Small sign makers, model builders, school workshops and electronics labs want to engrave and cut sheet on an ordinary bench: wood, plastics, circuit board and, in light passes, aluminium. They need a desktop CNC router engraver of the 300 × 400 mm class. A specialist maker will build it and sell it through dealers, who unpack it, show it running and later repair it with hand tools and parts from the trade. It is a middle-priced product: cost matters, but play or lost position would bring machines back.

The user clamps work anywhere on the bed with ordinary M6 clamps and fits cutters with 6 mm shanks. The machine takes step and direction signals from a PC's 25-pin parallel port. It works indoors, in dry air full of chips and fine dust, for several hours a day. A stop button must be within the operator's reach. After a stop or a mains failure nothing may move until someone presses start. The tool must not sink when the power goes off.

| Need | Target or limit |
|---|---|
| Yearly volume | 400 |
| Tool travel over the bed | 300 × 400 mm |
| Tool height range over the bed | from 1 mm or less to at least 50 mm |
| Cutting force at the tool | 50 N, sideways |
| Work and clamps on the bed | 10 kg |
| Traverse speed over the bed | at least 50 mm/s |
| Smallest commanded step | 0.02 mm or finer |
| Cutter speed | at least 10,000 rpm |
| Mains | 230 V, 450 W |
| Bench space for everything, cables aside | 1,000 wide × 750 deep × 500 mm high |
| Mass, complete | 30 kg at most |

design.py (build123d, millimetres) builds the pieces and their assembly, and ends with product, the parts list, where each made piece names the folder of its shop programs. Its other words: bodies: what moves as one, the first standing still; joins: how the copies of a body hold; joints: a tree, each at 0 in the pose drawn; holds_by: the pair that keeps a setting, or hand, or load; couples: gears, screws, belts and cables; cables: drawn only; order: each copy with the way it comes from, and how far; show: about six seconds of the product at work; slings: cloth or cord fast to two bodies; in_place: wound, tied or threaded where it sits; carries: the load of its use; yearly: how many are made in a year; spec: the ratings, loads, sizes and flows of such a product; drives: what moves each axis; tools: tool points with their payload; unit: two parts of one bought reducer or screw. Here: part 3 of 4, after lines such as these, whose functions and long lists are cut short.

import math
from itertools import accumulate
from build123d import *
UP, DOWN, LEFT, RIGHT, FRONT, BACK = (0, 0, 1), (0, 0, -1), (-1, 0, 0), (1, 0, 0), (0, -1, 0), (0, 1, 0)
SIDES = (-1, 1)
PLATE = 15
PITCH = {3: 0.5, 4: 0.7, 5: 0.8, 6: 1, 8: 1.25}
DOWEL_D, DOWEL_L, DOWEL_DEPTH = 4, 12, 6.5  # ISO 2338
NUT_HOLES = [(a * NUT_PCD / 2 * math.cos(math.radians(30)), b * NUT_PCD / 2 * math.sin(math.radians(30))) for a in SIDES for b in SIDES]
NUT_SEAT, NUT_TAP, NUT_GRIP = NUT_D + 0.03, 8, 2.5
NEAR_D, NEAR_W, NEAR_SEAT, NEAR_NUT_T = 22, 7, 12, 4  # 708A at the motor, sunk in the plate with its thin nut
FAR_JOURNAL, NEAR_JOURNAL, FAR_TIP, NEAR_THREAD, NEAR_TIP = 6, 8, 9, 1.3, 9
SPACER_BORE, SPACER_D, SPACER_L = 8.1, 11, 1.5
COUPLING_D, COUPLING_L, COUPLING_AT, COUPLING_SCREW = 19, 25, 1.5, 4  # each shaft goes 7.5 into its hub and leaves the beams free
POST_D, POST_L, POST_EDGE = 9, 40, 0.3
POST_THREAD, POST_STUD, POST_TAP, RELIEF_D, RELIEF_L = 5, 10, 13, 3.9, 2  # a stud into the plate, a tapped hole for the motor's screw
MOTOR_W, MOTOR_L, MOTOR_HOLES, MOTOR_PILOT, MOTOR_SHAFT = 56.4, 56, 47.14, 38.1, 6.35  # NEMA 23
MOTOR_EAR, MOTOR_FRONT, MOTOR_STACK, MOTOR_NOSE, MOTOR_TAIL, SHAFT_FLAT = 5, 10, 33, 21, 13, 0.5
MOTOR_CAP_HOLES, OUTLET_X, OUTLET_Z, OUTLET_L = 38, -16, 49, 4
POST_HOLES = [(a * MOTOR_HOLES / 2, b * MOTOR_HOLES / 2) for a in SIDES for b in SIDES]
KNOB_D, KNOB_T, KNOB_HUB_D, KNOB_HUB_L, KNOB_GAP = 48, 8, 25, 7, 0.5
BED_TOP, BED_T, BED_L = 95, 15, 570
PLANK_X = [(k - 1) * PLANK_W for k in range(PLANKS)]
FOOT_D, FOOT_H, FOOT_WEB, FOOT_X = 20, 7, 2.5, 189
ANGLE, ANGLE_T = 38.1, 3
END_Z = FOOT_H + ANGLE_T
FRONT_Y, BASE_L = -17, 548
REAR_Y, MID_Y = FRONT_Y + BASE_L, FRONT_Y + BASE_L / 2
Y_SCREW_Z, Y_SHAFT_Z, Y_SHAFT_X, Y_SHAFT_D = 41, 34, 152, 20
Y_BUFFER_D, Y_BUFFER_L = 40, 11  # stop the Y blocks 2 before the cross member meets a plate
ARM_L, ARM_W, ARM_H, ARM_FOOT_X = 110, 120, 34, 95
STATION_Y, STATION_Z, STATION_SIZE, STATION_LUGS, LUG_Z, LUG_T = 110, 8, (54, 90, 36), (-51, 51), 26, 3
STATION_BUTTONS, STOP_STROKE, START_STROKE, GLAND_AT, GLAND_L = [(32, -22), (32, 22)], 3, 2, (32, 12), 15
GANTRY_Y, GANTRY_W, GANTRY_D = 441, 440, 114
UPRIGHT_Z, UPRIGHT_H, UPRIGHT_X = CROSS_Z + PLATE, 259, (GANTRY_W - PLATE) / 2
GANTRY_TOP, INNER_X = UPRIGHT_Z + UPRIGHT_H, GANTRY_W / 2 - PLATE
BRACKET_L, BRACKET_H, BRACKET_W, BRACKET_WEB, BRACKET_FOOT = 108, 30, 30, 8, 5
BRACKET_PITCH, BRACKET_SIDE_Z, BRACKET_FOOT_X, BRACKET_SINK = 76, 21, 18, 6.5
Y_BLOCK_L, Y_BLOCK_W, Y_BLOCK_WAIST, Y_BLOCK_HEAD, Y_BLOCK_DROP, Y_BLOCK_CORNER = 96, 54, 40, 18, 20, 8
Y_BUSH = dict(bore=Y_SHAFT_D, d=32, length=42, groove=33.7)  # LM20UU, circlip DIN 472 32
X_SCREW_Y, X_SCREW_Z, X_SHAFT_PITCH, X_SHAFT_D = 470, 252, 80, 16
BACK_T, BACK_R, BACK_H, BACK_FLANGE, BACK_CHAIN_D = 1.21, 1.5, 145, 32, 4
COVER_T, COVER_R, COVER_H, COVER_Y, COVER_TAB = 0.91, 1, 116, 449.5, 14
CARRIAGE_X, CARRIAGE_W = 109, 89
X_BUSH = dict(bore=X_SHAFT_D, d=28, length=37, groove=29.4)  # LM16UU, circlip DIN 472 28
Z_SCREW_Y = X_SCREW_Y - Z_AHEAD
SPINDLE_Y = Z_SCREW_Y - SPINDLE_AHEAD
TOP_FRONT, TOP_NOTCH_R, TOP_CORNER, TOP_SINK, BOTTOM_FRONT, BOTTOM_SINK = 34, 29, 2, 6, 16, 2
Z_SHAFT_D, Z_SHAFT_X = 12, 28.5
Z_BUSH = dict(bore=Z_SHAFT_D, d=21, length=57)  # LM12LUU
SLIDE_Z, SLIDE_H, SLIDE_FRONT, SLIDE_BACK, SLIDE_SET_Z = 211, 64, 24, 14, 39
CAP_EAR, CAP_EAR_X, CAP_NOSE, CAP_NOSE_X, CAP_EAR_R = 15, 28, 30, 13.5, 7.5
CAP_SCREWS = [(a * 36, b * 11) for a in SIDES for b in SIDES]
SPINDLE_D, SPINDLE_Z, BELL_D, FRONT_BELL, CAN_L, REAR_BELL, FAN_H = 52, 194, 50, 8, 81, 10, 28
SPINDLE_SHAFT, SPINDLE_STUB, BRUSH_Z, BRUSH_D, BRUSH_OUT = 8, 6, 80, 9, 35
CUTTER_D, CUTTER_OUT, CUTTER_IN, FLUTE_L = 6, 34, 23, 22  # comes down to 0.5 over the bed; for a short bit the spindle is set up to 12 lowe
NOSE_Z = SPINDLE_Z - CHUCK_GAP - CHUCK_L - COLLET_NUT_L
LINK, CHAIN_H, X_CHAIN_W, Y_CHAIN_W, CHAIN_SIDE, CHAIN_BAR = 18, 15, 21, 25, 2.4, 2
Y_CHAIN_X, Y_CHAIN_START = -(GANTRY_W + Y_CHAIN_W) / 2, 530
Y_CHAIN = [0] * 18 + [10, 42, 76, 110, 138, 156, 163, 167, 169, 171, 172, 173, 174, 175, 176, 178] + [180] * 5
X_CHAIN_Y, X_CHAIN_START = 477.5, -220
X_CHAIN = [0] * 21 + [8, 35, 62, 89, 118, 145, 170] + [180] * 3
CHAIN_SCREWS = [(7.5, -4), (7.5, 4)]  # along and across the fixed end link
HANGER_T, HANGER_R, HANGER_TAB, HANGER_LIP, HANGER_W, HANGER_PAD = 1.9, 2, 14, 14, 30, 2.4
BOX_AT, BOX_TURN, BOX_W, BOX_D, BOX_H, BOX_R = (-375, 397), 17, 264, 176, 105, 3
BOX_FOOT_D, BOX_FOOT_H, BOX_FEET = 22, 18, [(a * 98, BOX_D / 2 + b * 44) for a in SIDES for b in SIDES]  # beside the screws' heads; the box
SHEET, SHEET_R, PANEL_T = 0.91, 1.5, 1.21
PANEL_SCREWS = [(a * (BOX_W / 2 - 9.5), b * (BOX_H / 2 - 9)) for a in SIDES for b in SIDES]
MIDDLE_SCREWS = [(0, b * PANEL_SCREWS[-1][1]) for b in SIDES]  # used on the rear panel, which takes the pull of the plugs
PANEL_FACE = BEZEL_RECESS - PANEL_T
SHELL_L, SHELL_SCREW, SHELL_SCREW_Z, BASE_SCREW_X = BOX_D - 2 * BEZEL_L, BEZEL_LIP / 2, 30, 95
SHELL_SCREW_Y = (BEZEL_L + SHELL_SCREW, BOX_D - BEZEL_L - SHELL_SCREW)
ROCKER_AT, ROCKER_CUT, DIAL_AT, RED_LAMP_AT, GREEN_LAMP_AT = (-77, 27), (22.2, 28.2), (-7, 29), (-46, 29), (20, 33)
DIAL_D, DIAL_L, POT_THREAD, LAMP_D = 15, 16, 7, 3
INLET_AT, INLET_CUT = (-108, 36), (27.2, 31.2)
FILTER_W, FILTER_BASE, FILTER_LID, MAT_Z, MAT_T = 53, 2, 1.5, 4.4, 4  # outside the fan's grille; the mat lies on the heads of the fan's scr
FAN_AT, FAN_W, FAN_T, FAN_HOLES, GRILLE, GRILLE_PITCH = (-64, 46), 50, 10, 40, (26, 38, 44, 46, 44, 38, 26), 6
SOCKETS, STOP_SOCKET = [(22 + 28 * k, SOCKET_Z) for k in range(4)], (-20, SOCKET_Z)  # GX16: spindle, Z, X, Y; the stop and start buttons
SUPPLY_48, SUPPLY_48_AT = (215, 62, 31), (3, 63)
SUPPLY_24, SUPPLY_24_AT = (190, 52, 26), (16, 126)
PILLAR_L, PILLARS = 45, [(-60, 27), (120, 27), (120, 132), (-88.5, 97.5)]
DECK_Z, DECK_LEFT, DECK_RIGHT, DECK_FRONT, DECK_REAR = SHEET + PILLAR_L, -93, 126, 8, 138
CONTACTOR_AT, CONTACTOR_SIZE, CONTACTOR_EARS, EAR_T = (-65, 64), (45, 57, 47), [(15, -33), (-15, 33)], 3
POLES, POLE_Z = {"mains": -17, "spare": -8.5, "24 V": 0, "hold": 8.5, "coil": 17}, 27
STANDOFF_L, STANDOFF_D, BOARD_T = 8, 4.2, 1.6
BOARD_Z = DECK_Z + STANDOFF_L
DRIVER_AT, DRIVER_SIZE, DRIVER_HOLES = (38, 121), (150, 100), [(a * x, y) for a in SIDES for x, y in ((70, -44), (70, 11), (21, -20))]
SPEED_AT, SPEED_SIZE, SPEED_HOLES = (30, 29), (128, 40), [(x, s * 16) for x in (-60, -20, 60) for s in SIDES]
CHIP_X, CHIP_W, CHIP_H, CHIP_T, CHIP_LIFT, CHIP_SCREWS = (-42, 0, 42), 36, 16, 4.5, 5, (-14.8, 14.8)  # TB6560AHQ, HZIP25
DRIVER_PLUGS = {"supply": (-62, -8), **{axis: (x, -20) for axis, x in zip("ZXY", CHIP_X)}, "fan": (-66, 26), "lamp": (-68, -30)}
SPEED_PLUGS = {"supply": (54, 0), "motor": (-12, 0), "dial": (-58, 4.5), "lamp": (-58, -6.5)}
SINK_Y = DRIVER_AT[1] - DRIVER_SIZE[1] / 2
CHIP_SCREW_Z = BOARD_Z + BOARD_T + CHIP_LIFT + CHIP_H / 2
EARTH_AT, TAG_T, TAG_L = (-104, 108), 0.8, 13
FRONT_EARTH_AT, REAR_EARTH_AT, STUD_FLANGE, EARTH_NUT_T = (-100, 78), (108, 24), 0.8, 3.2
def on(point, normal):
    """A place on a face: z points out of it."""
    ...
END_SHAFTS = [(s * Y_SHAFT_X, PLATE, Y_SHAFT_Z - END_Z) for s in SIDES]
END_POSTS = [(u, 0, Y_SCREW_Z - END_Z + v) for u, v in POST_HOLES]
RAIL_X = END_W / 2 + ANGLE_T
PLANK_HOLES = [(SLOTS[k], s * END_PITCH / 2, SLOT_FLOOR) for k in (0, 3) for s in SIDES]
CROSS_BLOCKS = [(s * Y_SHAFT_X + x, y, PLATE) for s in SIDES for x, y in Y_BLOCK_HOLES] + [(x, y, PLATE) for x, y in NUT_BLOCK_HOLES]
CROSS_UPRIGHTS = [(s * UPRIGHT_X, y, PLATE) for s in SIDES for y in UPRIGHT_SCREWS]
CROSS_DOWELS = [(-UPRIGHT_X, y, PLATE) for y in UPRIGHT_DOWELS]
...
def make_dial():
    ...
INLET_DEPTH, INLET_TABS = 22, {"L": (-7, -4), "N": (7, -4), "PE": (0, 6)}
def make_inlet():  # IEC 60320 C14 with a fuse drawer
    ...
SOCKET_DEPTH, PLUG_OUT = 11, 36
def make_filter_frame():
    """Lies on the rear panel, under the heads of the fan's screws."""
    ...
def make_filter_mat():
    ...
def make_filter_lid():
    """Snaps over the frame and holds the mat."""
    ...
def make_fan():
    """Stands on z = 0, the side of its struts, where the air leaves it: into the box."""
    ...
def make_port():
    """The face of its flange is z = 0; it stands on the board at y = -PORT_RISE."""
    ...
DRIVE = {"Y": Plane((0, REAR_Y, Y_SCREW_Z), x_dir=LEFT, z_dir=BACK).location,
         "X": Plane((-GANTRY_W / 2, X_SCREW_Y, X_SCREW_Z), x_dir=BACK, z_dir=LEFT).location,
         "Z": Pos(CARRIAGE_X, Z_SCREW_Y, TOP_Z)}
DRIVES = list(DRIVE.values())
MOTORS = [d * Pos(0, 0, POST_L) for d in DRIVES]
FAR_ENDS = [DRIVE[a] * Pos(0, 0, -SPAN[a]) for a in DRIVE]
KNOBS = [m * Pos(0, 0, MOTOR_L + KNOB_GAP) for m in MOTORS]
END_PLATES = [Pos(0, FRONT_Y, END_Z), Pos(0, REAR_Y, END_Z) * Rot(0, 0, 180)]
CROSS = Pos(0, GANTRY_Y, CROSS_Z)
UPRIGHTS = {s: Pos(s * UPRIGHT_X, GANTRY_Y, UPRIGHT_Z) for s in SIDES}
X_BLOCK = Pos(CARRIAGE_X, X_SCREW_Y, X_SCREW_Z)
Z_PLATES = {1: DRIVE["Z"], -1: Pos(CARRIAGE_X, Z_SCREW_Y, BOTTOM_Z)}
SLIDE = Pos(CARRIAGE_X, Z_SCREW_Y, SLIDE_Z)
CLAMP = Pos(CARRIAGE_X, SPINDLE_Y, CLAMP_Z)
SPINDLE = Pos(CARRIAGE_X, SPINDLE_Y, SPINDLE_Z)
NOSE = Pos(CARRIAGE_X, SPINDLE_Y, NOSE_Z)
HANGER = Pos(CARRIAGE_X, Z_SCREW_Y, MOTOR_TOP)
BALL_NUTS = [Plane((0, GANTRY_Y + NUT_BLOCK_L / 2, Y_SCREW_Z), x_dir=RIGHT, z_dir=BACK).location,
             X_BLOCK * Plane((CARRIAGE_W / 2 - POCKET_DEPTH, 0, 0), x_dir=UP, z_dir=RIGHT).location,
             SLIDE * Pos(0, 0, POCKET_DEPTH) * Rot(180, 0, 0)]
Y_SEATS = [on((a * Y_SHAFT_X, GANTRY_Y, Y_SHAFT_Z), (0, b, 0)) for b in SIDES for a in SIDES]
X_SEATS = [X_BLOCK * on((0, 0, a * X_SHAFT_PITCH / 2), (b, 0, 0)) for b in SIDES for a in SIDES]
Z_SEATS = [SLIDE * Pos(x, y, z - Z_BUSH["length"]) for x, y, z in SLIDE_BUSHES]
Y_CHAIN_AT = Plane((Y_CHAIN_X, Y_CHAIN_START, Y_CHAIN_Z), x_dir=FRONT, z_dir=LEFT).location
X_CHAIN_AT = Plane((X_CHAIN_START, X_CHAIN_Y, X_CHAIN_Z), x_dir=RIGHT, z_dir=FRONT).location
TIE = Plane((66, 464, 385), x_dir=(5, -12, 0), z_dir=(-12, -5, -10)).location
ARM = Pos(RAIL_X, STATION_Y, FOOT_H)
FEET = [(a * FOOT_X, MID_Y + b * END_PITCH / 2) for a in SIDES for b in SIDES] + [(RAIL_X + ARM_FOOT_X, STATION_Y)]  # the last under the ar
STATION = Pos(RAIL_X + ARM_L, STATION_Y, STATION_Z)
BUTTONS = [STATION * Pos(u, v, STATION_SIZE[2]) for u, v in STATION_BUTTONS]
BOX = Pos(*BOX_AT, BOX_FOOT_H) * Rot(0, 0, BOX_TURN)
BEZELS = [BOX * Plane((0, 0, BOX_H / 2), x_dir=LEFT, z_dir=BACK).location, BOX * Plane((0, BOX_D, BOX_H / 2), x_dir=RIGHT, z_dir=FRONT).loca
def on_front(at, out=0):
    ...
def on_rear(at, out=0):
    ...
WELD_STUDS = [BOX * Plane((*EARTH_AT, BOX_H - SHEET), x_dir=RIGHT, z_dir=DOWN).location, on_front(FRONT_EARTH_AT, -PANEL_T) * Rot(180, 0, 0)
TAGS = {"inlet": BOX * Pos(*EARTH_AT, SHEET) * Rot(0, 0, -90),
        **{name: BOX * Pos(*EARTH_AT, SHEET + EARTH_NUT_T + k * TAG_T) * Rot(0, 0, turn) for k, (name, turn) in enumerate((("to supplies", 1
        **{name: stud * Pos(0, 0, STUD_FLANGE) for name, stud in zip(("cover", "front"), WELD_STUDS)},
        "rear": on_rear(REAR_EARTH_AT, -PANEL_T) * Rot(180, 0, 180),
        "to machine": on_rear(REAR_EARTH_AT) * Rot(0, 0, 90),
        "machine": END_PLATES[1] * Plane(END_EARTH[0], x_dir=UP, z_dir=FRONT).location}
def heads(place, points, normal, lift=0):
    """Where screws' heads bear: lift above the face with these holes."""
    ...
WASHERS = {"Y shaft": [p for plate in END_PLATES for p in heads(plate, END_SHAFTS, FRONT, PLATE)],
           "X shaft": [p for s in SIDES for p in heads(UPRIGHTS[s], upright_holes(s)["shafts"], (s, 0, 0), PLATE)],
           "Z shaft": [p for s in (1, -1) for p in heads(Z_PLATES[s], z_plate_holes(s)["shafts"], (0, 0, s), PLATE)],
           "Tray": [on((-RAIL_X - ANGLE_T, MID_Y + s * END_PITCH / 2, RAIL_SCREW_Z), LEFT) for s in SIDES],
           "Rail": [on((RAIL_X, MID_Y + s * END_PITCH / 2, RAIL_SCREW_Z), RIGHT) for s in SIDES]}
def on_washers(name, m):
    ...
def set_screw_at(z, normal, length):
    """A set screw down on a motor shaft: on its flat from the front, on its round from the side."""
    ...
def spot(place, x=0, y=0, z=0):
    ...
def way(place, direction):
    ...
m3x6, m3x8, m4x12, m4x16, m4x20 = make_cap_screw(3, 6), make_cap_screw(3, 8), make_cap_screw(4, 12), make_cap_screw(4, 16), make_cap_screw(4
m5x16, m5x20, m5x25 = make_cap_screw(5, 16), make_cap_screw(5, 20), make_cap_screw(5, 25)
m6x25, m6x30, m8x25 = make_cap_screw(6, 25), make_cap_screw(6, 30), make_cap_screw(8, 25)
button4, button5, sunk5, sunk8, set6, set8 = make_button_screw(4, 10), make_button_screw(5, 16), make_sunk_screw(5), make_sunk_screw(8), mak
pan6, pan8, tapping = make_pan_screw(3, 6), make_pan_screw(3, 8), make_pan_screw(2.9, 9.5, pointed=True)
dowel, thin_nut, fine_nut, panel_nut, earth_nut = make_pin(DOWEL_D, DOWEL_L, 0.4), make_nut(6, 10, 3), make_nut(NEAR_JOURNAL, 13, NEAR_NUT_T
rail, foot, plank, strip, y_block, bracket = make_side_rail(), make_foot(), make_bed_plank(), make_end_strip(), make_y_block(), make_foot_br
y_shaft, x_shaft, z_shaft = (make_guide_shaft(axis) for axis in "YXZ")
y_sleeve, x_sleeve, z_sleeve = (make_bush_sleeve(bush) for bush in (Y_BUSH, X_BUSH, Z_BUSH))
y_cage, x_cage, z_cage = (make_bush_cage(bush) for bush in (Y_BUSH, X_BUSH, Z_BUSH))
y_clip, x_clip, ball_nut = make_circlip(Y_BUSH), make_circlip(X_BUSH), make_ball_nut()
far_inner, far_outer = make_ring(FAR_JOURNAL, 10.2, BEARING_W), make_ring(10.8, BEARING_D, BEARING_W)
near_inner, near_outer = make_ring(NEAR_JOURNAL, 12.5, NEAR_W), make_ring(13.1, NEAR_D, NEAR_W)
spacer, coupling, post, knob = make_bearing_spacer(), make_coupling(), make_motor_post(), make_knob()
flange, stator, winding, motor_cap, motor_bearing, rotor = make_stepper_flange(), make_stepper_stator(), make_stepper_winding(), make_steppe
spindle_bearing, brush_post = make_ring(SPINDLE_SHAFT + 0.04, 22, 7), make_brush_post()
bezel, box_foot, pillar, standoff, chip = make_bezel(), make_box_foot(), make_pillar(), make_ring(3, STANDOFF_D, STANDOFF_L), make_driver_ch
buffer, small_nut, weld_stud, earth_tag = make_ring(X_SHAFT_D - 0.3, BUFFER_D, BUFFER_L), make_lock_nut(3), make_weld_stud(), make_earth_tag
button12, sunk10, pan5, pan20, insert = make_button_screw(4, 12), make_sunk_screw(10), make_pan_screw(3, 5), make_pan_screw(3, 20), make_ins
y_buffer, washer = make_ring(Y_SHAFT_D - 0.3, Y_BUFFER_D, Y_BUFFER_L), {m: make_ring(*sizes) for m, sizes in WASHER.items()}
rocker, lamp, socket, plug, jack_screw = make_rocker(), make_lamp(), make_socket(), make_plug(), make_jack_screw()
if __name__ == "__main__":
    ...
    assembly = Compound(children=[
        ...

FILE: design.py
        *[p * earth_nut for p in [*[on((RAIL_X - ANGLE_T, STATION_Y + v, STATION_Z + LUG_Z), LEFT) for v in STATION_LUGS], ARM * Pos(ARM_FOOT_X, 0, HANGER_T)]],  # Arm nut
        STATION * make_station(),  # Stop switch-1
        BUTTONS[0] * make_button(30, STOP_STROKE, 18, 5),  # Stop button-1
        BUTTONS[1] * make_button(16, START_STROKE, 10, 1),  # Start button-1
        *[STATION * on((LUG_T, v, LUG_Z), RIGHT) * button12 for v in STATION_LUGS],  # Station screw
        *[STATION * on((-HANGER_T, v, LUG_Z), LEFT) * earth_nut for v in STATION_LUGS],  # Station nut
        *[Pos(x, y, FOOT_H) * foot for x, y in FEET],  # Foot
        *[on((x, y, FOOT_H - FOOT_WEB), DOWN) * m4x12 for x, y in FEET],  # Foot screw
        *[Pos(x, MID_Y, BED_TOP - BED_T) * plank for x in PLANK_X],  # Bed plank
        *[p * m4x12 for x in PLANK_X for p in heads(Pos(x, MID_Y, BED_TOP - BED_T), PLANK_HOLES, UP)],  # Bed screw
        *[Plane((x, MID_Y + s * BED_L / 2, BED_TOP - BED_T / 2), x_dir=RIGHT, z_dir=(0, -s, 0)).location * strip for s in SIDES for x in PLANK_X],  # End strip
        *[on((s * Y_SHAFT_X, MID_Y, Y_SHAFT_Z), BACK) * y_shaft for s in SIDES],  # Y shaft
        *[p * y_buffer for plate in END_PLATES for p in heads(plate, END_SHAFTS, BACK)],  # Y buffer
        *[p * washer[8] for p in WASHERS["Y shaft"]],  # Y shaft washer
        *[p * m8x25 for p in on_washers("Y shaft", 8)],  # Y shaft screw

        CROSS * make_cross_member(),  # Cross member-1
        *[Pos(s * Y_SHAFT_X, GANTRY_Y, Y_SHAFT_Z) * y_block for s in SIDES],  # Y block
        *[CROSS * Pos(x, y, z - DOWEL_L / 2) * dowel for x, y, z in CROSS_BLOCK_DOWELS],  # Block dowel
        *[p * y_sleeve for p in Y_SEATS],  # Y bushing
        *[p * y_cage for p in Y_SEATS],  # Y bushing cage
        *[p * Pos(0, 0, Y_BUSH["length"]) * y_clip for p in Y_SEATS],  # Y circlip
        Pos(0, GANTRY_Y, Y_SCREW_Z) * make_nut_block(),  # Nut block-1
        *[p * m5x20 for p in heads(CROSS, CROSS_BLOCKS, UP, -CROSS_SINK)],  # Block screw
        UPRIGHTS[-1] * make_left_upright(),  # Left upright-1
        UPRIGHTS[1] * make_right_upright(),  # Right upright-1
        *[CROSS * Pos(x, y, z - DOWEL_L / 2) * dowel for x, y, z in [*CROSS_DOWELS, CROSS_SLOT]],  # Upright dowel
        *[p * m5x25 for p in heads(CROSS, CROSS_UPRIGHTS, DOWN, PLATE)],  # Upright screw
        *[Pos(s * INNER_X, GANTRY_Y, UPRIGHT_Z) * Rot(0, 0, 90 + 90 * s) * bracket for s in SIDES],  # Foot bracket
        *[p * button5 for p in heads(CROSS, CROSS_BRACKETS, UP, BRACKET_FOOT)],  # Bracket foot screw
        *[p * m5x16 for s in SIDES for p in heads(UPRIGHTS[s], upright_holes(s)["bracket"], (s, 0, 0), -BRACKET_SINK)],  # Bracket side screw
        *[on((0, X_SCREW_Y, X_SCREW_Z + s * X_SHAFT_PITCH / 2), RIGHT) * x_shaft for s in SIDES],  # X shaft
        *[on((s * INNER_X, X_SCREW_Y, X_SCREW_Z + X_SHAFT_PITCH / 2), (-s, 0, 0)) * buffer for s in SIDES],  # Buffer
        *[p * washer[6] for p in WASHERS["X shaft"]],  # X shaft washer
        *[p * m6x25 for p in on_washers("X shaft", 6)],  # X shaft screw
        Pos(0, GANTRY_Y + GANTRY_D / 2, GANTRY_TOP) * make_back_plate(),  # Back plate-1
        *[on((x, GANTRY_Y + GANTRY_D / 2 + BACK_T, GANTRY_TOP + z), BACK) * button4 for x, z in BACK_HOLES],  # Back plate screw
        Pos(0, COVER_Y, X_SCREW_Z) * make_dust_cover(),  # Dust cover-1
        *[p * m3x6 for s in SIDES for p in heads(UPRIGHTS[s], upright_holes(s)["cover"], (-s, 0, 0), COVER_T)],  # Dust cover screw

        X_BLOCK * make_x_block(),  # X block-1
        *[p * x_sleeve for p in X_SEATS],  # X bushing
        *[p * x_cage for p in X_SEATS],  # X bushing cage
        *[p * Pos(0, 0, X_BUSH["length"]) * x_clip for p in X_SEATS],  # X circlip
        *[X_BLOCK * Pos(x, y, z - DOWEL_L / 2) * dowel for s in (1, -1) for x, y, z in x_block_top(s)[1]],  # Plate dowel
        Z_PLATES[1] * make_top_plate(),  # Top plate-1
        Z_PLATES[-1] * make_bottom_plate(),  # Bottom plate-1
        *[p * m4x16 for p in heads(Z_PLATES[1], z_plate_holes(1)["screws"], UP, -TOP_SINK)],  # Top plate screw
        *[p * m4x20 for p in heads(Z_PLATES[-1], z_plate_holes(-1)["screws"], DOWN, -BOTTOM_SINK)],  # Bottom plate screw
        *[Pos(CARRIAGE_X + s * Z_SHAFT_X, Z_SCREW_Y, X_SCREW_Z) * z_shaft for s in SIDES],  # Z shaft
        *[p * washer[5] for p in WASHERS["Z shaft"]],  # Z shaft washer
        *[p * m5x25 for p in on_washers("Z shaft", 5)],  # Z shaft screw

        SLIDE * make_z_slide(),  # Z slide-1
        *[p * z_sleeve for p in Z_SEATS],  # Z bushing
        *[p * z_cage for p in Z_SEATS],  # Z bushing cage
        *[p * set8 for p in heads(SLIDE, SLIDE_SETS, FRONT, Z_BUSH["d"] / 2 + 8 - SLIDE_FRONT)],  # Bushing set screw
        *[p * dowel for p in heads(SLIDE, SLIDE_DOWELS, FRONT, -DOWEL_L / 2)],  # Saddle dowel
        CLAMP * make_spindle_saddle(),  # Spindle saddle-1
        *[p * m5x20 for p in heads(CLAMP, SADDLE_HOLES, FRONT, -SADDLE_SINK)],  # Saddle screw
        CLAMP * make_clamp_cap(),  # Clamp cap-1
        *[CLAMP * on((x, -CAP_EAR, z), FRONT) * m6x30 for x, z in CAP_SCREWS],  # Clamp screw
        SPINDLE * make_spindle_can(),  # Spindle body-1
        SPINDLE * make_front_bell(),  # Spindle front bell-1
        SPINDLE * make_rear_bell(),  # Spindle rear bell-1
        *[SPINDLE * Pos(0, 0, z) * spindle_bearing for z in (2, CAN_TOP + REAR_BELL - 9)],  # Spindle bearing
        SPINDLE * Pos(0, 0, BRUSH_Z) * Rot(0, 0, 180) * brush_post,  # Red brush post-1
        SPINDLE * Pos(0, 0, BRUSH_Z) * brush_post,  # Black brush post-1
        SPINDLE * make_armature(),  # Spindle armature-1
        SPINDLE * Pos(0, 0, FAN_Z) * make_spindle_fan(),  # Spindle fan-1
        NOSE * make_chuck(),  # Chuck-1
        NOSE * make_collet(),  # Collet-1
        NOSE * make_collet_nut(),  # Collet nut-1
        NOSE * make_cutter(),  # Cutter-1

        DRIVE["Y"] * make_ball_screw("Y"),  # Y ball screw-1
        DRIVE["X"] * make_ball_screw("X"),  # X ball screw-1
        DRIVE["Z"] * make_ball_screw("Z"),  # Z ball screw-1
        BALL_NUTS[0] * ball_nut,  # Y ball nut-1
        BALL_NUTS[1] * ball_nut,  # X ball nut-1
        BALL_NUTS[2] * ball_nut,  # Z ball nut-1
        *[n * Pos(u, v, NUT_GRIP) * m3x8 for n in BALL_NUTS for u, v in NUT_HOLES],  # Ball nut screw
        *[f * far_outer for f in FAR_ENDS],  # Far bearing outer
        *[f * far_inner for f in FAR_ENDS],  # Far bearing inner
        *[f * Pos(0, 0, -3) * thin_nut for f in FAR_ENDS],  # Adjusting nut
        *[f * Pos(0, 0, -6) * Rot(0, 0, 30) * thin_nut for f in FAR_ENDS],  # Lock nut
        *[d * Pos(0, 0, -NEAR_SEAT) * near_outer for d in DRIVES],  # Near bearing outer
        *[d * Pos(0, 0, -NEAR_SEAT) * near_inner for d in DRIVES],  # Near bearing inner
        *[d * Pos(0, 0, NEAR_W - NEAR_SEAT) * spacer for d in DRIVES],  # Bearing spacer
        *[d * Pos(0, 0, NEAR_W - NEAR_SEAT + SPACER_L) * fine_nut for d in DRIVES],  # Bearing nut
        *[d * Pos(0, 0, COUPLING_AT) * coupling for d in DRIVES],  # Coupling
        *[d * set_screw_at(COUPLING_AT + z, normal, 6) * set6 for d in DRIVES for z, normal in COUPLING_SETS],  # Coupling set screw
        *[d * Pos(u, v) * post for d in DRIVES for u, v in POST_HOLES],  # Motor post
        *[m * Pos(u, v, MOTOR_EAR) * m5x16 for m in MOTORS for u, v in POST_HOLES],  # Motor screw
        *[m * flange for m in MOTORS],  # Stepper flange
        *[m * stator for m in MOTORS],  # Stepper stator
        *[m * winding for m in MOTORS],  # Stepper winding
        *[m * motor_cap for m in MOTORS],  # Stepper cap
        *[m * Pos(0, 0, z) * motor_bearing for m in MOTORS for z in (1, MOTOR_L - 9)],  # Stepper bearing
        *[m * rotor for m in MOTORS],  # Stepper rotor
        *[k * knob for k in KNOBS],  # Knob
        *[k * set_screw_at(KNOB_HUB_L / 2, normal, 8) * set8 for k in KNOBS for _, normal in KNOB_SETS],  # Knob set screw

        Y_CHAIN_AT * make_drag_chain(Y_CHAIN, Y_CHAIN_W, "side"),  # Y drag chain-1
        X_CHAIN_AT * make_drag_chain(X_CHAIN, X_CHAIN_W, "hung"),  # X drag chain-1
        *[Pos(Y_CHAIN_X + v, Y_CHAIN_START - u, END_Z + CHAIN_BAR) * sunk5 for u, v in CHAIN_SCREWS],  # Chain tray screw
        *[p * sunk8 for p in heads(UPRIGHTS[-1], upright_holes(-1)["chain"], LEFT, CHAIN_SIDE)],  # Chain end screw
        *[Pos(X_CHAIN_START + u, X_CHAIN_Y + v, GANTRY_TOP + BACK_T + CHAIN_BAR) * sunk8 for u, v in CHAIN_SCREWS],  # Chain top screw
        HANGER * make_chain_hanger(),  # Chain hanger-1
        *[p * pan6 for p in heads(HANGER, HANGER_MOTOR, UP, HANGER_T)],  # Hanger screw
        *[p * sunk10 for p in heads(HANGER, HANGER_CHAIN, DOWN, HANGER_PAD)],  # Chain hanger screw
        *[p * small_nut for p in heads(HANGER, HANGER_CHAIN, UP, HANGER_T)],  # Chain hanger nut
        TIE * make_cable_tie(),  # Cable tie-1

        BOX * make_box_base(),  # Box base-1
        *[BOX * Pos(x, y) * box_foot for x, y in BOX_FEET],  # Box foot
        *[b * bezel for b in BEZELS],  # Bezel
        BOX * make_box_cover(),  # Box cover-1
        on_front((0, 0), -PANEL_T) * make_front_panel(),  # Front panel-1
        BOX * Plane((0, BOX_D - PANEL_FACE, 0), x_dir=RIGHT, z_dir=FRONT).location * make_rear_panel(),  # Rear panel-1
        *[p * insert for b in BEZELS for point, normal in BEZEL_SIDE_HOLES + BEZEL_BASE_HOLES for p in heads(b, [point], normal, -0.05)],  # Bezel insert
        *[BOX * on((x, y, 0), DOWN) * pan5 for x, y in BASE_SCREWS],  # Base screw
        *[BOX * on((s * BOX_W / 2, y, SHELL_SCREW_Z), (s, 0, 0)) * pan5 for s in SIDES for y in SHELL_SCREW_Y],  # Cover screw
        *[panel((u, BOX_H / 2 + v)) * tapping for panel, screws in ((on_front, PANEL_SCREWS), (on_rear, PANEL_SCREWS + MIDDLE_SCREWS)) for u, v in screws],  # Panel screw
        BOX * Pos(*SUPPLY_48_AT, SHEET) * make_supply(SUPPLY_48, TERMINALS[48]),  # Spindle supply-1
        BOX * Pos(*SUPPLY_24_AT, SHEET) * make_supply(SUPPLY_24, TERMINALS[24]),  # Drive supply-1
        *[BOX * on((x, y, 0), DOWN) * pan6 for x, y in SUPPLY_SCREWS],  # Supply screw
        BOX * on((*EARTH_AT, 0), DOWN) * make_button_screw(4, 16),  # Earth stud-1
        WELD_STUDS[0] * weld_stud,  # Cover earth stud-1
        WELD_STUDS[1] * weld_stud,  # Panel earth stud-1
        *[p * earth_tag for p in TAGS.values()],  # Earth tag
        TAGS["inlet"] * Pos(0, 0, TAG_T) * make_nut(4, 7, EARTH_NUT_T),  # First earth nut-1
        *[TAGS[name] * Pos(0, 0, TAG_T) * earth_nut for name in ("to shell", "cover", "front", "rear")],  # Earth nut
        *[TAGS[name] * Pos(0, 0, TAG_T) * button4 for name in ("to machine", "machine")],  # Earth screw
        *[BOX * Pos(x, y, SHEET) * pillar for x, y in PILLARS],  # Pillar
        *[BOX * on((x, y, 0), DOWN) * pan6 for x, y in PILLARS],  # Pillar screw
        BOX * Pos(0, 0, DECK_Z) * make_board_deck(),  # Board deck-1
        BOX * Pos(DECK_LEFT, CONTACTOR_AT[1], DECK_Z) * make_edge_grommet(),  # Edge grommet-1
        BOX * Pos(*CONTACTOR_AT, DECK_Z + PANEL_T) * make_contactor(),  # Contactor-1
        *[BOX * Pos(x, y, DECK_Z + PANEL_T + EAR_T) * button12 for x, y in CONTACTOR_SCREWS],  # Contactor screw
        *[BOX * on((x, y, DECK_Z), DOWN) * earth_nut for x, y in CONTACTOR_SCREWS],  # Contactor nut
        *[BOX * Pos(x, y, DECK_Z + PANEL_T) * pan6 for x, y in PILLARS],  # Deck screw
        *[BOX * Pos(x, y, DECK_Z) * standoff for x, y in STANDOFFS],  # Standoff
        BOX * Pos(*DRIVER_AT, BOARD_Z) * make_driver_board(),  # Driver board-1

        BOX * Pos(*SPEED_AT, BOARD_Z) * make_speed_board(),  # Speed board-1
        *[BOX * Pos(x, y, BOARD_Z + BOARD_T) * pan6 for x, y in STANDOFFS],  # Board screw
        BOX * Pos(DRIVER_AT[0], SINK_Y, DECK_Z + PANEL_T) * make_heat_sink(),  # Heat sink-1
        *[BOX * on((DRIVER_AT[0] + u, SINK_Y + v, DECK_Z), DOWN) * pan6 for u, v, _ in SINK_FEET],  # Heat sink screw
        *[BOX * Pos(DRIVER_AT[0] + x, SINK_Y, BOARD_Z + BOARD_T) * chip for x in CHIP_X],  # Driver chip
        *[BOX * on((DRIVER_AT[0] + u, SINK_Y + CHIP_T, CHIP_SCREW_Z), BACK) * pan8 for u, _, _ in SINK_CHIPS],  # Chip screw
        on_front(ROCKER_AT) * make_switch_body(),  # Twin switch-1
        *[on_front(ROCKER_AT) * Pos(x, 0) * Rot(-ROCKER_TILT, 0, 0) * rocker for x in ROCKER_X],  # Rocker
        on_front(DIAL_AT) * make_pot_body(),  # Potentiometer-1
        on_front(DIAL_AT) * make_pot_shaft(),  # Potentiometer shaft-1
        on_front(DIAL_AT) * make_nut(POT_THREAD, 10, 2),  # Potentiometer nut-1
        on_front(DIAL_AT) * make_dial(),  # Dial-1
        on_front(RED_LAMP_AT, -PANEL_T - 1) * lamp,  # Red lamp-1
        on_front(GREEN_LAMP_AT, -PANEL_T - 1) * lamp,  # Green lamp-1
        on_rear(INLET_AT) * make_inlet(),  # Mains inlet-1
        on_rear(STOP_SOCKET) * socket,  # Stop socket-1
        on_rear(SOCKETS[0]) * socket,  # Spindle socket-1
        *[on_rear(p) * socket for p in SOCKETS[1:]],  # Axis socket
        *[on_rear(p, -PANEL_T - 3) * panel_nut for p in (STOP_SOCKET, *SOCKETS)],  # Panel nut
        on_rear(STOP_SOCKET) * plug,  # Stop plug-1
        on_rear(SOCKETS[0]) * plug,  # Spindle plug-1
        *[on_rear(p) * plug for p in SOCKETS[1:]],  # Axis plug
        on_rear(PORT_AT, -PANEL_T) * make_port(),  # Parallel port-1
        *[on_rear(p) * jack_screw for p in PORT_SCREWS],  # Jack screw
        on_rear(FAN_AT, -PANEL_T - FAN_T) * make_fan(),  # Fan-1
        on_rear(FAN_AT) * make_filter_frame(),  # Filter frame-1
        on_rear(FAN_AT, MAT_Z) * make_filter_mat(),  # Filter mat-1
        on_rear(FAN_AT) * make_filter_lid(),  # Filter lid-1
        *[on_rear(p, FILTER_BASE) * pan20 for p in FAN_SCREWS],  # Fan screw
        *[on_rear(p, -PANEL_T - FAN_T) * Rot(180, 0, 0) * small_nut for p in FAN_SCREWS],  # Fan nut
    ])


def copies(name, *numbers):
    return [f"{name}-{n}" for n in numbers]


def every(name, count, first=1):
    return copies(name, *range(first, first + count))


def made(folder, material, finish, **more):
    return {"folder": folder, "material": material, "finish": finish, **more}


def bought(name, finish, material=None, grams=None, **more):
    return {"bought": name, "finish": finish, **({"material": material} if material else {}), **({"grams": grams} if grams else {}), **more}


def thread(d, start, end, male=False, pitch=None):
    return {"male": male, "d": d, "pitch": pitch or PITCH[d], "from": list(start), "to": list(end)}


def put(names, direction=None, travel=30):
    names = [names] if isinstance(names, str) else names
    return {"put": names, "from": list(direction), "travel": travel} if direction else {"put": names}


def group(name, *steps):
    return {"group": name, "steps": list(steps)}


MILLED, EXTRUDED, BRIGHT, BLACK, ZINC = "aluminium 6061-T6", "aluminium 6063-T6", "aluminium", "blackened steel", "zinc steel"
STEPPER = "stepper motor NEMA 23, 57 x 56, double shaft, two phases, 2.5 A, 1.0 N m"
SPINDLE_MOTOR = "DC spindle motor 52 mm, 48 V, 300 W, 12000 rpm, with fan and ER11 chuck"
TWIN_SWITCH, POT = "twin rocker switch KCD2, 250 V 10 A", "potentiometer 16 mm, 10 k, D shaft"
FAN_FILTER = "fan filter for a 50 mm fan: frame, washable mat and snap-on lid"
STOP = "push-button station: emergency stop switch, latching, normally closed, and start switch, sprung, normally open, 24 V 3 A"
FAR_BEARING, NEAR_BEARING = "angular-contact ball bearing 726A, 6 x 19 x 6, sealed", "angular-contact ball bearing 708A, 8 x 22 x 7, sealed"
PLUGS = {"Spindle": "2 pins, 7 A", "Axis": "4 pins, 5 A", "Stop": "3 pins, 5 A"}
AXES = {"Y": 1, "X": 2, "Z": 3}  # the number of each axis's copies
BOX_RIGHT, BOX_BACK = way(BOX, RIGHT), way(BOX, BACK)
BOX_LEFT, BOX_FRONT = way(BOX, LEFT), way(BOX, FRONT)


def guide_pieces(axis, bush, name, grams):
    (d, m), half = SHAFT[axis], SHAFT_L[axis] / 2
    unit, within = f"linear ball bushing {name}", 0.02 if axis == "Z" else 0.1  # the Z shafts stand between plates that lie on the X block too
    return {f"{axis} shaft": bought(f"hardened and ground linear shaft {d} h6 x {SHAFT_L[axis]:.0f}, hard chromed, in pairs, ends ground to length within {within} and tapped M{m}",
                                    "chrome", "hardened shaft steel", threads=[thread(m, (0, 0, s * half), (0, 0, s * (half - SHAFT_TAP))) for s in SIDES]),
            f"{axis} bushing": bought(unit, "steel", "bearing steel 100Cr6", grams * 0.75),
            f"{axis} bushing cage": bought(unit, "black plastic", "acetal (POM)", grams * 0.25)}


def screw_pieces(axis):
    unit, span = f"ball screw 1204 x {SPAN[axis] + FAR_TIP + NEAR_TIP:.0f}, ends machined, with flanged nut SFK1204", SPAN[axis]
    return {f"{axis} ball screw": bought(unit, "steel", "bearing steel 100Cr6", threads=[thread(8, (0, 0, NEAR_THREAD), (0, 0, NEAR_W - NEAR_SEAT), True, 1),
                                                                                      thread(6, (0, 0, -span - FAR_TIP), (0, 0, 1.5 - span), True)]),
            f"{axis} ball nut": bought(unit, "steel", "bearing steel 100Cr6")}


def motor_case(axis):
    n = AXES[axis]
    return [f"Stepper {part}-{n}" for part in ("flange", "stator", "winding", "cap")] + every("Stepper bearing", 2, 2 * n - 1)


def drive_fixed(axis):
    n = AXES[axis]
    return motor_case(axis) + [f"Far bearing outer-{n}", f"Near bearing outer-{n}"] + every("Motor post", 4, 4 * n - 3) + every("Motor screw", 4, 4 * n - 3)


def drive_turning(axis):
    n = AXES[axis]
    return ([f"{axis} ball screw-1"] + [f"{name}-{n}" for name in ("Far bearing inner", "Near bearing inner", "Adjusting nut", "Lock nut", "Bearing spacer", "Bearing nut", "Coupling", "Stepper rotor", "Knob")]
            + every("Coupling set screw", 4, 4 * n - 3) + every("Knob set screw", 2, 2 * n - 1))


def bearing_steps(axis):
    n, out, far = AXES[axis], way(DRIVE[axis], UP), way(DRIVE[axis], DOWN)
    return [put([f"Near bearing outer-{n}", f"Near bearing inner-{n}"], out), put(f"Bearing spacer-{n}", out), put(f"Bearing nut-{n}", out),
            put([f"Far bearing outer-{n}", f"Far bearing inner-{n}"], far), put(f"Adjusting nut-{n}", far), put(f"Lock nut-{n}", far)]


def motor_steps(axis):
    n, out, flat, side = AXES[axis], way(DRIVE[axis], UP), way(DRIVE[axis], FRONT), way(DRIVE[axis], LEFT)
    return [put(f"Coupling-{n}", out), put(f"Coupling set screw-{4 * n - 3}", flat, 12), put(f"Coupling set screw-{4 * n - 2}", side, 12),
            put(every("Motor post", 4, 4 * n - 3), out, 50), put(motor_case(axis) + [f"Stepper rotor-{n}"], out, 40), put(every("Motor screw", 4, 4 * n - 3), out, 70),
            put(f"Coupling set screw-{4 * n - 1}", flat, 12), put(f"Coupling set screw-{4 * n}", side, 12)]


def knob_steps(axis):
    n = AXES[axis]
    return [put(f"Knob-{n}", way(DRIVE[axis], UP)), put(f"Knob set screw-{2 * n - 1}", way(DRIVE[axis], FRONT), 15), put(f"Knob set screw-{2 * n}", way(DRIVE[axis], LEFT), 15)]


def earth_steps(tag, *names):
    """Puts these on an earth stud; a tag's own name stands for it."""
    return [put(f"Earth tag-{list(TAGS).index(name) + 1}" if name in TAGS else name, way(TAGS[tag], UP), 18) for name in names]


def bezel_group(n):
    inserts = [put(f"Bezel insert-{4 * n - 3 + k}", way(BEZELS[n - 1], normal), 8) for k, (_, normal) in enumerate(BEZEL_SIDE_HOLES + BEZEL_BASE_HOLES)]
    return group(f"bezel {n}", put(f"Bezel-{n}"), *inserts)


def bush_steps(axis, numbers, direction):
    return [*[put([f"{axis} bushing-{n}", f"{axis} bushing cage-{n}"], direction, 60) for n in numbers], put(copies(f"{axis} circlip", *numbers), direction, 10)]


def washer_steps(name, numbers, direction):
    """Each screw brings its washer with it."""
    tip = tuple(-v for v in direction)
    return [step for n in numbers for step in (group(f"{name} screw {n}", put(f"{name} screw-{n}"), put(f"{name} washer-{n}", tip)), put(f"@{name} screw {n}", direction))]


def post_threads(places, normal):
    return [thread(POST_THREAD, p, Vector(p) - Vector(normal) * PLATE) for p in places]


SPINDLE_CASE = ["Spindle body-1", "Spindle front bell-1", "Spindle rear bell-1", "Red brush post-1", "Black brush post-1", *every("Spindle bearing", 2)]
SPINDLE_ROTOR = ["Spindle armature-1", "Spindle fan-1", "Chuck-1"]
Y_END = PLATE + Y_BUFFER_L + Y_BLOCK_L / 2  # from a plate's outer face to the gantry's middle, on the buffers
Y_RANGE, X_RANGE, Z_RANGE = [FRONT_Y + Y_END - GANTRY_Y, REAR_Y - Y_END - GANTRY_Y], [-150 - CARRIAGE_X, 150 - CARRIAGE_X], [-18.5, 36.5]
TIP = [CARRIAGE_X, SPINDLE_Y, NOSE_Z - CUTTER_OUT]


def cable(d, finish, *runs):
    """runs: a body's name, then the points that it carries; a point may come with its direction."""
    through = []
    for body, *points in runs:
        for p in points:
            through.append([body, [round(v, 2) for v in p[0]], list(p[1])] if len(p) == 2 else [body, [round(v, 2) for v in p]])
    return {"d": d, "finish": finish, "through": through}


def in_chain(place, headings, across, first, last):
    """Points along a lane of a drag chain, in the middle of its links."""
    links = [place * Pos(u, v, across) * Rot(0, 0, a) for (u, v), a in zip(chain_pins(headings), headings)]
    return [(spot(links[k], LINK / 2), way(links[k], RIGHT)) for k in range(first, last)]


def from_plug(n, lift=3.5):
    """Out of plug n, counted from the spindle's, and down to the bench behind the box."""
    x, z = SOCKETS[n] if n >= 0 else STOP_SOCKET
    y = BOX_D - PANEL_FACE + PLUG_OUT
    return [(spot(BOX, x, y, z), BOX_BACK), (spot(BOX, x + 2, y + 40 - 3 * n, z - 42), DOWN), (spot(BOX, x + 35, y + 85 - 17 * n, lift - BOX_FOOT_H), (1, 0.2, 0))]


LOOM = [((-231, 490, 129), (0.05, 0.25, 0.97)), (-229, 492, 165), (-230, 498, 203), (-231, 507, 228), (-232, 511, 252), (-235, 510, 280), (-241, 498, 310), ((-241, 484, 329), (0.35, -0.55, 0.75))]


def in_loom(lane, count=len(LOOM)):
    """Up the left upright's rear edge, three cables in one spiral wrap."""
    shift = Vector(-lane * 0.46, 3.4 if lane == 0 else -1.7, 0)
    return [(tuple(Vector(p[0]) + shift), p[1]) if len(p) == 2 else tuple(Vector(p) + shift) for p in LOOM[:count]]


def to_gantry(n, lane):
    """From plug n through the Y chain; lane counts from the upright outward."""
    x = Y_CHAIN_X - lane
    return (["base", *from_plug(n), (x - 45 + lane, 672 - 2 * lane, 4), (x - 8 - lane / 2, 625, 6), ((x, 555, Y_CHAIN_Z), FRONT), *in_chain(Y_CHAIN_AT, Y_CHAIN, lane, 0, 26)],
            ["gantry", *in_chain(Y_CHAIN_AT, Y_CHAIN, lane, 35, len(Y_CHAIN)), ((x, *Y_CHAIN_END), BACK)])


def over_gantry(lane, across):
    """Up the loom and through the X chain."""
    return (["gantry", *in_loom(lane), ((X_CHAIN_START - 7, X_CHAIN_Y - across, X_CHAIN_Z), RIGHT), *in_chain(X_CHAIN_AT, X_CHAIN, across, 0, 27)],
            ["carriage", *in_chain(X_CHAIN_AT, X_CHAIN, across, 29, len(X_CHAIN))])


def in_tie(x, y, heading):
    return spot(TIE, x, y), way(TIE, heading)


def outlet(axis):
    motor = MOTORS[AXES[axis] - 1]
    return spot(motor, OUTLET_X, MOTOR_W / 2 + OUTLET_L, OUTLET_Z), way(motor, FRONT)


def in_box(d, colour, *points):
    return cable(d, f"{colour} plastic", ["base", *[(spot(BOX, *p[0]), way(BOX, p[1])) if len(p) == 2 else spot(BOX, *p) for p in points]])


def leaving(end):
    return end[0], tuple(-v for v in end[1])


# The ends of the box's wires, each with the direction in which a wire arrives
def supply_end(volts, name):
    size, at = {48: (SUPPLY_48, SUPPLY_48_AT), 24: (SUPPLY_24, SUPPLY_24_AT)}[volts]
    end, across = TERMINALS[volts][name]
    return (at[0] + end * (size[0] / 2 - 6), at[1] + across, SHEET + 16), DOWN


def contactor_end(pole, side):
    """side is -1 at its front and 1 at its rear."""
    return (CONTACTOR_AT[0] + POLES[pole], CONTACTOR_AT[1] + side * (CONTACTOR_SIZE[1] / 2 - 1), DECK_Z + PANEL_T + POLE_Z), (0, -side, 0)


def driver_end(name, across=0, along=0):
    return (DRIVER_AT[0] + DRIVER_PLUGS[name][0] + along, DRIVER_AT[1] + DRIVER_PLUGS[name][1] + across, BOARD_Z + BOARD_T), DOWN


def speed_end(name, across=0, along=0):
    return (SPEED_AT[0] + SPEED_PLUGS[name][0] + along, SPEED_AT[1] + SPEED_PLUGS[name][1] + across, BOARD_Z + BOARD_T), DOWN


def rear_end(at, depth, x=0, z=0):
    return (at[0] + x, BOX_D - PANEL_FACE - depth, at[1] + z), BACK


def front_end(at, depth, x=0, z=0):
    return (at[0] + x, PANEL_FACE + depth, at[1] + z), FRONT


def inlet_end(name):
    return rear_end(INLET_AT, INLET_DEPTH, -INLET_TABS[name][0], INLET_TABS[name][1])


def rocker_end(n, side, heading):
    """A flag terminal on the upper or the lower tab."""
    return front_end(ROCKER_AT, ROCKER_DEPTH, ROCKER_X[n], side * ROCKER_TABS)[0], heading


def tag_end(name):
    return spot(TAGS[name], 2 - TAG_L, 0, TAG_T), way(TAGS[name], DOWN)


def earth(*points):
    """An earth wire in the box; a name stands for that tag."""
    ends = [tag_end(p) if p in TAGS else (spot(BOX, *p[0]), way(BOX, p[1])) if len(p) == 2 else spot(BOX, *p) for p in points]
    return cable(MAINS_WIRE, "green plastic", ["base", leaving(ends[0]) if points[0] in TAGS else ends[0], *ends[1:]])


LEAD_FORK, SLEEVE = (102, 343, 285), [((25, 434, 360), (-0.5, -0.6, -0.6)), (21, 424, 348), ((23, 412, 337), (0.35, -0.7, -0.6))]
BRUSH_TERMINAL = [((81, 357, 276), (-0.6, 0.8, 0)), (spot(SPINDLE, 5 - BRUSH_OUT, -BRUSH_D / 2, BRUSH_Z), BACK)]
MOTOR_CABLE, SPINDLE_CABLE, LANE, X_LANE = 5.5, 6, 6.4, 3.3  # made for drag chains: they bend to five diameters
MAINS_WIRE, DC_WIRE, CONTROL_WIRE = 2.4, 2, 1.2  # the mains wire is H05V-K 0.75 mm2

# Rails:
#   230 V, 447 W by calculation, all switched in the live core: fused inlet (T5A), left rocker, drive supply; and inlet, contactor, right rocker, spindle supply.
#     Its wires keep to the left end of the box, 10 or more from all others.
#   Earth: from the inlet to the stud in the base, from there to both supplies, the 24 V minus, the cover and the two panels, and from the rear panel to the machine.
#   24 V, 6.3 A: drive supply, contactor, driver board (1 mm2); its regulator gives 5 V to the logic and the green lamp, an isolated converter 5 V to the port's buffer.
#   48 V, 7.3 A: spindle supply to the speed board (1 mm2); a zener gives 12 V to the controller, the gate driver and the red lamp.
# Loads:
#   Contactor, 24 V 3 W: through the stop button, then the start button or its own auxiliary contact; a GX16-3 socket and a cable of 3 x 0.5 mm2.
#     The stop or a loss of mains drops it, which cuts steppers and spindle, and only the start button brings it back. The PC reads it on pin 10 of the port.
#   Y, X and Z steppers, 2.5 A a phase: one TB6560 each, a GX16-4 socket (5 A) and a cable of 4 x 0.5 mm2. Open loop: no encoders, no brakes.
#   Spindle, 6.3 A: the speed board's MOSFET, a GX16-2 socket (7 A) and a cable of 2 x 0.75 mm2. The dial sets the duty, which ramps up in a second;
#     the board draws 4.8 A at most from its supply, which keeps the mains under 450 W. The motor's current is held to 7.3 A, and a stall switches it off in 3 s, until the rocker is thrown again.
#   Fan, 24 V: a header on the driver board, so it runs whenever a motor can. Step, direction and enable come in at the DB25 port, through a buffer and optocouplers.
# Ties hold the cables to both end links of each drag chain, and bundle the wires in the box; they are left out
CABLES = [
    cable(MOTOR_CABLE, "black rubber", ["base", *from_plug(3, 13), (-250, 690, 11), ((-120, 690, 4), RIGHT), (-15, 688, 22), (14, 676, 66), (16, 658, 96), ((16, 638, 100), FRONT), outlet("Y")]),
    cable(MOTOR_CABLE, "black rubber", *to_gantry(2, LANE), ["gantry", *in_loom(LANE, 3), (-240, 503, 215), (-257, 499, 218), (-280, 484, 217), (-298, 468, 214), (-307, 458, 212), outlet("X")]),
    cable(MOTOR_CABLE, "black rubber", *to_gantry(1, 0), *over_gantry(0, -X_LANE),
          ["carriage", ((100, X_CHAIN_Y + X_LANE, X_CHAIN_END[1]), LEFT), (84, 478, 406), in_tie(-2.9, 1.7, UP), spot(TIE, -6, 6, 14), spot(TIE, -8, 10, 29), spot(TIE, -6, 6, 40), spot(TIE, -3, -4, 44),
           spot(TIE, 0, -15, 39), spot(TIE, 1, -18, 28), spot(TIE, 1, -10, 14), in_tie(0, -3.3, DOWN), (82, 469, 391), (92, 470, 402), (outlet("Z")[0], (0, -0.55, 0.85))]),
    cable(SPINDLE_CABLE, "black rubber", *to_gantry(0, -LANE), *over_gantry(-LANE, X_LANE),
          ["carriage", ((101, X_CHAIN_Y - X_LANE, X_CHAIN_END[1]), LEFT), (85, 471.5, 407), in_tie(2.8, 1.6, UP), (44, 448, 373), *SLEEVE, (33, 398, 323)], ["slide", (48, 378, 309), (72, 349, 294), LEAD_FORK]),
    cable(13.5, "white plastic", ["gantry", ((Y_CHAIN_X, Y_CHAIN_END[0] + 1, Y_CHAIN_END[1]), BACK), *LOOM, ((X_CHAIN_START - 7, X_CHAIN_Y, X_CHAIN_Z), RIGHT)]),  # the spiral wrap
    cable(SPINDLE_CABLE + 0.6, "white plastic", ["carriage", *SLEEVE]),  # a shrink sleeve
    cable(2.5, "black rubber", ["slide", LEAD_FORK, (138, 350, 277), (155, 368, 274), (spot(SPINDLE, BRUSH_OUT - 1, 0, BRUSH_Z), LEFT)]),
    cable(3.5, "#d85050 plastic", ["slide", LEAD_FORK, (108, 346, 280), (94, 349, 277), *BRUSH_TERMINAL]),
    cable(4.2, ZINC, ["slide", *BRUSH_TERMINAL]),  # the red lead's crimped terminal
    cable(MOTOR_CABLE, "grey plastic", ["base", *from_plug(-1), (-380, 714, 3), (-250, 722, 3), (210, 722, 3), (335, 660, 3), (355, 540, 3), ((355, 300, 3), FRONT),
                                        (spot(STATION, GLAND_AT[0], STATION_SIZE[1] / 2 + GLAND_L, GLAND_AT[1]), FRONT)]),

    in_box(MAINS_WIRE, "brown", leaving(inlet_end("L")), (-98, 136, 42), (-90, 121, 64), (-83, 105, 73), contactor_end("mains", 1)),
    in_box(MAINS_WIRE, "brown", leaving(contactor_end("mains", 1)), (-87, 104, 79), (-99, 98, 80), (-100, 66, 74), (-97, 36, 64), (-85, 23, 50), rocker_end(0, 1, DOWN)),
    in_box(MAINS_WIRE, "brown", leaving(rocker_end(0, -1, RIGHT)), (-100, 24, 20), (-115, 42, 21), (-117, 76, 28), (-106, 100, 37), (-85, 106, 35), supply_end(24, "L")),
    in_box(MAINS_WIRE, "brown", leaving(contactor_end("mains", -1)), (-81, 22, 67), (-75, 21, 50), rocker_end(1, 1, DOWN)),
    in_box(MAINS_WIRE, "brown", leaving(rocker_end(1, -1, (0.6, -0.8, 0))), (-82, 28, 22), (-96, 30, 28), (-100, 43, 32), supply_end(48, "L")),
    in_box(MAINS_WIRE, "blue", leaving(inlet_end("N")), (-109, 136, 32), (-97, 122, 34), (-82, 117, 33), supply_end(24, "N")),
    in_box(MAINS_WIRE, "blue", leaving(supply_end(24, "N")), (-81, 114, 27), (-95, 110, 29), (-106, 95, 29), (-107, 74, 31), supply_end(48, "N")),
    earth(leaving(inlet_end("PE")), (-112, 138, 42), (-119, 128, 31), (-110, 121, 16), "inlet"),
    earth("to supplies", (-90, 114, 18), (-82, 124, 26), supply_end(24, "PE")),
    earth("to supplies", (-96, 104, 17), (-99, 91, 24), (-99, 79, 26), supply_end(48, "PE")),
    earth("to rear", (-92, 123, 17), (-82, 134, 26), supply_end(24, "-")),
    earth("to rear", (-97, 124, 15), (-92, 146, 10), (-66, 157, 8), (40, 157, 8), (90, 158, 20), "rear"),
    earth("to shell", (-117, 113, 22), (-119, 114, 48), (-122, 116, 75), "cover"),
    earth("to shell", (-120, 103, 22), (-122, 94, 48), (-118, 50, 74), "front"),
    cable(MAINS_WIRE, "green plastic", ["base", leaving(tag_end("to machine")), spot(BOX, 116, BOX_D + 24, -4), (-280, 626, 14), (-232, 622, 14),
                                        ((-180, 604, 2), (1, -0.4, 0)), (-125, 575, 5), (-110, 548, 24), tag_end("machine")]),

    *[in_box(DC_WIRE, colour, leaving(supply_end(48, pole)), (110, y, 40), (111, y - 2, 62), (100, 40 + 2 * across, 86), (86, 30 + across, 82), speed_end("supply", across))
      for colour, pole, y, across in (("red", "+", 62, 2.5), ("black", "-", 54, -2.5))],
    in_box(DC_WIRE, "red", leaving(supply_end(24, "+")), (-71, 144, 42), (-66, 126, 58), (-65, 104, 68), contactor_end("24 V", 1)),
    in_box(DC_WIRE, "red", leaving(contactor_end("24 V", -1)), (-63, 22, 77), (-51, 15, 86), (-38, 26, 93), (-37, 60, 93), (-34, 100, 92), (-25, 115, 82), driver_end("supply", 2.5)),
    in_box(DC_WIRE, "black", leaving(supply_end(24, "-")), (-70, 134, 42), (-58, 128, 61), (-44, 118, 74), (-31, 112, 81), ((-24, 110.5, 73), DOWN), driver_end("supply", -2.5)),
    in_box(CONTROL_WIRE, "red", leaving(rear_end(STOP_SOCKET, SOCKET_DEPTH, -2.5)), (-28, 146, 86), (-50, 122, 90), (-62, 104, 92), (-65, 97, 82), contactor_end("24 V", 1)),
    in_box(CONTROL_WIRE, "white", leaving(rear_end(STOP_SOCKET, SOCKET_DEPTH, 0, 3)), (-24, 144, 91), (-42, 110, 98), (-54, 70, 98), (-56, 38, 94), (-56, 27, 82), contactor_end("hold", -1)),
    in_box(CONTROL_WIRE, "yellow", leaving(rear_end(STOP_SOCKET, SOCKET_DEPTH, 2.5)), (-23, 144, 83), (-44, 121, 82), (-55, 104, 76), contactor_end("hold", 1)),
    in_box(CONTROL_WIRE, "yellow", leaving(contactor_end("hold", 1)), ((-52, 101, 72), RIGHT), contactor_end("coil", 1)),
    in_box(CONTROL_WIRE, "black", leaving(contactor_end("coil", -1)), (-45, 27, 78), (-38, 32, 84), (-38, 60, 84), (-35, 92, 85), (-27, 104, 81), ((-24, 109, 71), DOWN), driver_end("supply", -2.5)),
    in_box(4, "grey", leaving(speed_end("motor")), (12, 29, 82), (-14, 36, 91), (-30, 56, 90), (-24, 90, 90), (10, 132, 86), rear_end(SOCKETS[0], SOCKET_DEPTH)),
    *[in_box(4, "grey", leaving(driver_end(axis)), ((driver_end(axis)[0][0] * 2 + SOCKETS[n][0]) / 3, 116, 82), rear_end(SOCKETS[n], SOCKET_DEPTH)) for n, axis in enumerate("ZXY", 1)],
    *[in_box(CONTROL_WIRE, colour, leaving(speed_end("dial", u)), (-33, 31 + u, 72), (-44 - u, 17, 64), (-44 - u, 16, 46), (-32, 25 + u, 32 - u), (2 * u - 11, 22 + u, 20),
             front_end(DIAL_AT, PANEL_T + 4, 2 * u, -11))
      for colour, u in (("red", 2.5), ("white", 0), ("black", -2.5))],
    *[wire for colour, u in (("red", 1.27), ("black", -1.27)) for wire in (
        in_box(CONTROL_WIRE, colour, leaving(speed_end("lamp", u)), (-33, 21 + u, 69), (-44 - u, 11, 62), (-51 - u, 11 + u, 46), (-47 + u, 17, 33), front_end(RED_LAMP_AT, PANEL_T + 5, u)),
        in_box(CONTROL_WIRE, colour, leaving(driver_end("lamp", along=u)), (u - 32, 80, 76), (u - 34, 45, 79), (u - 35, 20, 77), (-38.5, 6 + u, 62), (-39, 11 + u, 41), (0, 19 + u, 39), (u + 18, 17, 34),
               front_end(GREEN_LAMP_AT, PANEL_T + 5, u)),
        in_box(CONTROL_WIRE, colour, leaving(driver_end("fan", along=u)), (-34, 148 + u, 73), (u - 47, 152, 72), rear_end(FAN_AT, PANEL_T + FAN_T, 12 + u, 23)))],
]

product = {
    "name": "Desktop CNC router 3040",
    "yearly": 400,
    "pieces": {
        "Front plate": made("front_plate", MILLED, BRIGHT),
        "Rear plate": made("rear_plate", MILLED, BRIGHT, threads=post_threads(END_POSTS, FRONT)),
        "Side rail": made("side_rail", EXTRUDED, BRIGHT),
        "Chain tray": made("chain_tray", EXTRUDED, BRIGHT),
        "Station arm": made("station_arm", "stainless steel 304", "stainless steel"),
        "Bed plank": made("bed_plank", EXTRUDED, BRIGHT),
        "End strip": made("end_strip", "ABS", "black plastic"),
        "Cross member": made("cross_member", MILLED, BRIGHT),
        "Y block": made("y_block", EXTRUDED, BRIGHT),
        "Nut block": made("nut_block", MILLED, BRIGHT),
        "Left upright": made("left_upright", MILLED, BRIGHT, threads=post_threads(upright_holes(-1)["posts"], LEFT)),
        "Right upright": made("right_upright", MILLED, BRIGHT),
        "Foot bracket": made("foot_bracket", EXTRUDED, BRIGHT),
        "Back plate": made("back_plate", "stainless steel 304", "stainless steel"),
        "Dust cover": made("dust_cover", "stainless steel 304", "stainless steel"),
        "X block": made("x_block", MILLED, BRIGHT),
        "Top plate": made("top_plate", MILLED, BRIGHT, threads=post_threads(z_plate_holes(1)["posts"], UP)),
        "Bottom plate": made("bottom_plate", MILLED, BRIGHT),
        "Z slide": made("z_slide", MILLED, BRIGHT),
        "Spindle saddle": made("spindle_saddle", MILLED, BRIGHT),
        "Clamp cap": made("clamp_cap", MILLED, BRIGHT),
        "Chain hanger": made("chain_hanger", "stainless steel 304", "stainless steel"),
        "Motor post": made("motor_post", MILLED, BRIGHT, threads=[thread(POST_THREAD, (0, 0, -POST_STUD), (0, 0, -RELIEF_L), True), thread(POST_THREAD, (0, 0, POST_L), (0, 0, POST_L - POST_TAP))]),
        "Bearing spacer": made("bearing_spacer", "free-cutting steel 11SMnPb30", BLACK),
        "Knob": made("knob", MILLED, BRIGHT),
        "Bezel": made("bezel", "ABS V0", "white plastic"),
        "Box cover": made("box_cover", "steel DC01", "#38b0f0 paint"),
        "Box base": made("box_base", "steel DC01", "#38b0f0 paint"),
        "Front panel": made("front_panel", "aluminium 5052-H32", "#1c4fa8 paint"),
        "Rear panel": made("rear_panel", "aluminium 5052-H32", "#1c4fa8 paint"),
        "Board deck": made("board_deck", "aluminium 5052-H32", BRIGHT),
        "Heat sink": made("heat_sink", EXTRUDED, BRIGHT),
        "Driver board": made("driver_board", "FR4", "green plastic"),
        "Speed board": made("speed_board", "FR4", "green plastic"),

        **guide_pieces("Y", Y_BUSH, "LM20UU", 87), **guide_pieces("X", X_BUSH, "LM16UU", 69), **guide_pieces("Z", Z_BUSH, "LM12LUU", 80),
        **screw_pieces("Y"), **screw_pieces("X"), **screw_pieces("Z"),
        "Y circlip": bought("circlip DIN 472 32 x 1.2", BLACK, "spring steel", flexible=True),
        "X circlip": bought("circlip DIN 472 28 x 1.2", BLACK, "spring steel", flexible=True),
        "Far bearing outer": bought(FAR_BEARING, "steel", "bearing steel 100Cr6", 6), "Far bearing inner": bought(FAR_BEARING, "steel", "bearing steel 100Cr6", 2),
        "Near bearing outer": bought(NEAR_BEARING, "steel", "bearing steel 100Cr6", 9), "Near bearing inner": bought(NEAR_BEARING, "steel", "bearing steel 100Cr6", 3),
        "Coupling": bought("beam coupling 19 x 25, bores 6.35, 1.5 N m", BRIGHT, "aluminium 7075-T6", 15,
                           threads=[thread(4, Vector(0, 0, z) + Vector(n) * COUPLING_D / 2, Vector(0, 0, z) + Vector(n) * 3) for z, n in COUPLING_SETS]),
        "Stepper flange": bought(STEPPER, BRIGHT, "aluminium A380", 50),
        "Stepper stator": bought(STEPPER, "black paint", "electrical steel M400-50A", 310),
        "Stepper winding": bought(STEPPER, "copper", "copper", 100),
        "Stepper cap": bought(STEPPER, BRIGHT, "aluminium A380", 60, threads=[thread(3, p, (*p[:2], MOTOR_L - 6)) for p in MOTOR_CAP_TAPS if p[1] > 0]),
        "Stepper bearing": bought(STEPPER, "steel", "bearing steel 100Cr6", 8),
        "Stepper rotor": bought(STEPPER, "steel", "steel C45", 165),
        "Spindle body": bought(SPINDLE_MOTOR, "black paint", "mild steel S235", 380),
        "Spindle front bell": bought(SPINDLE_MOTOR, BRIGHT, "aluminium A380", 40),
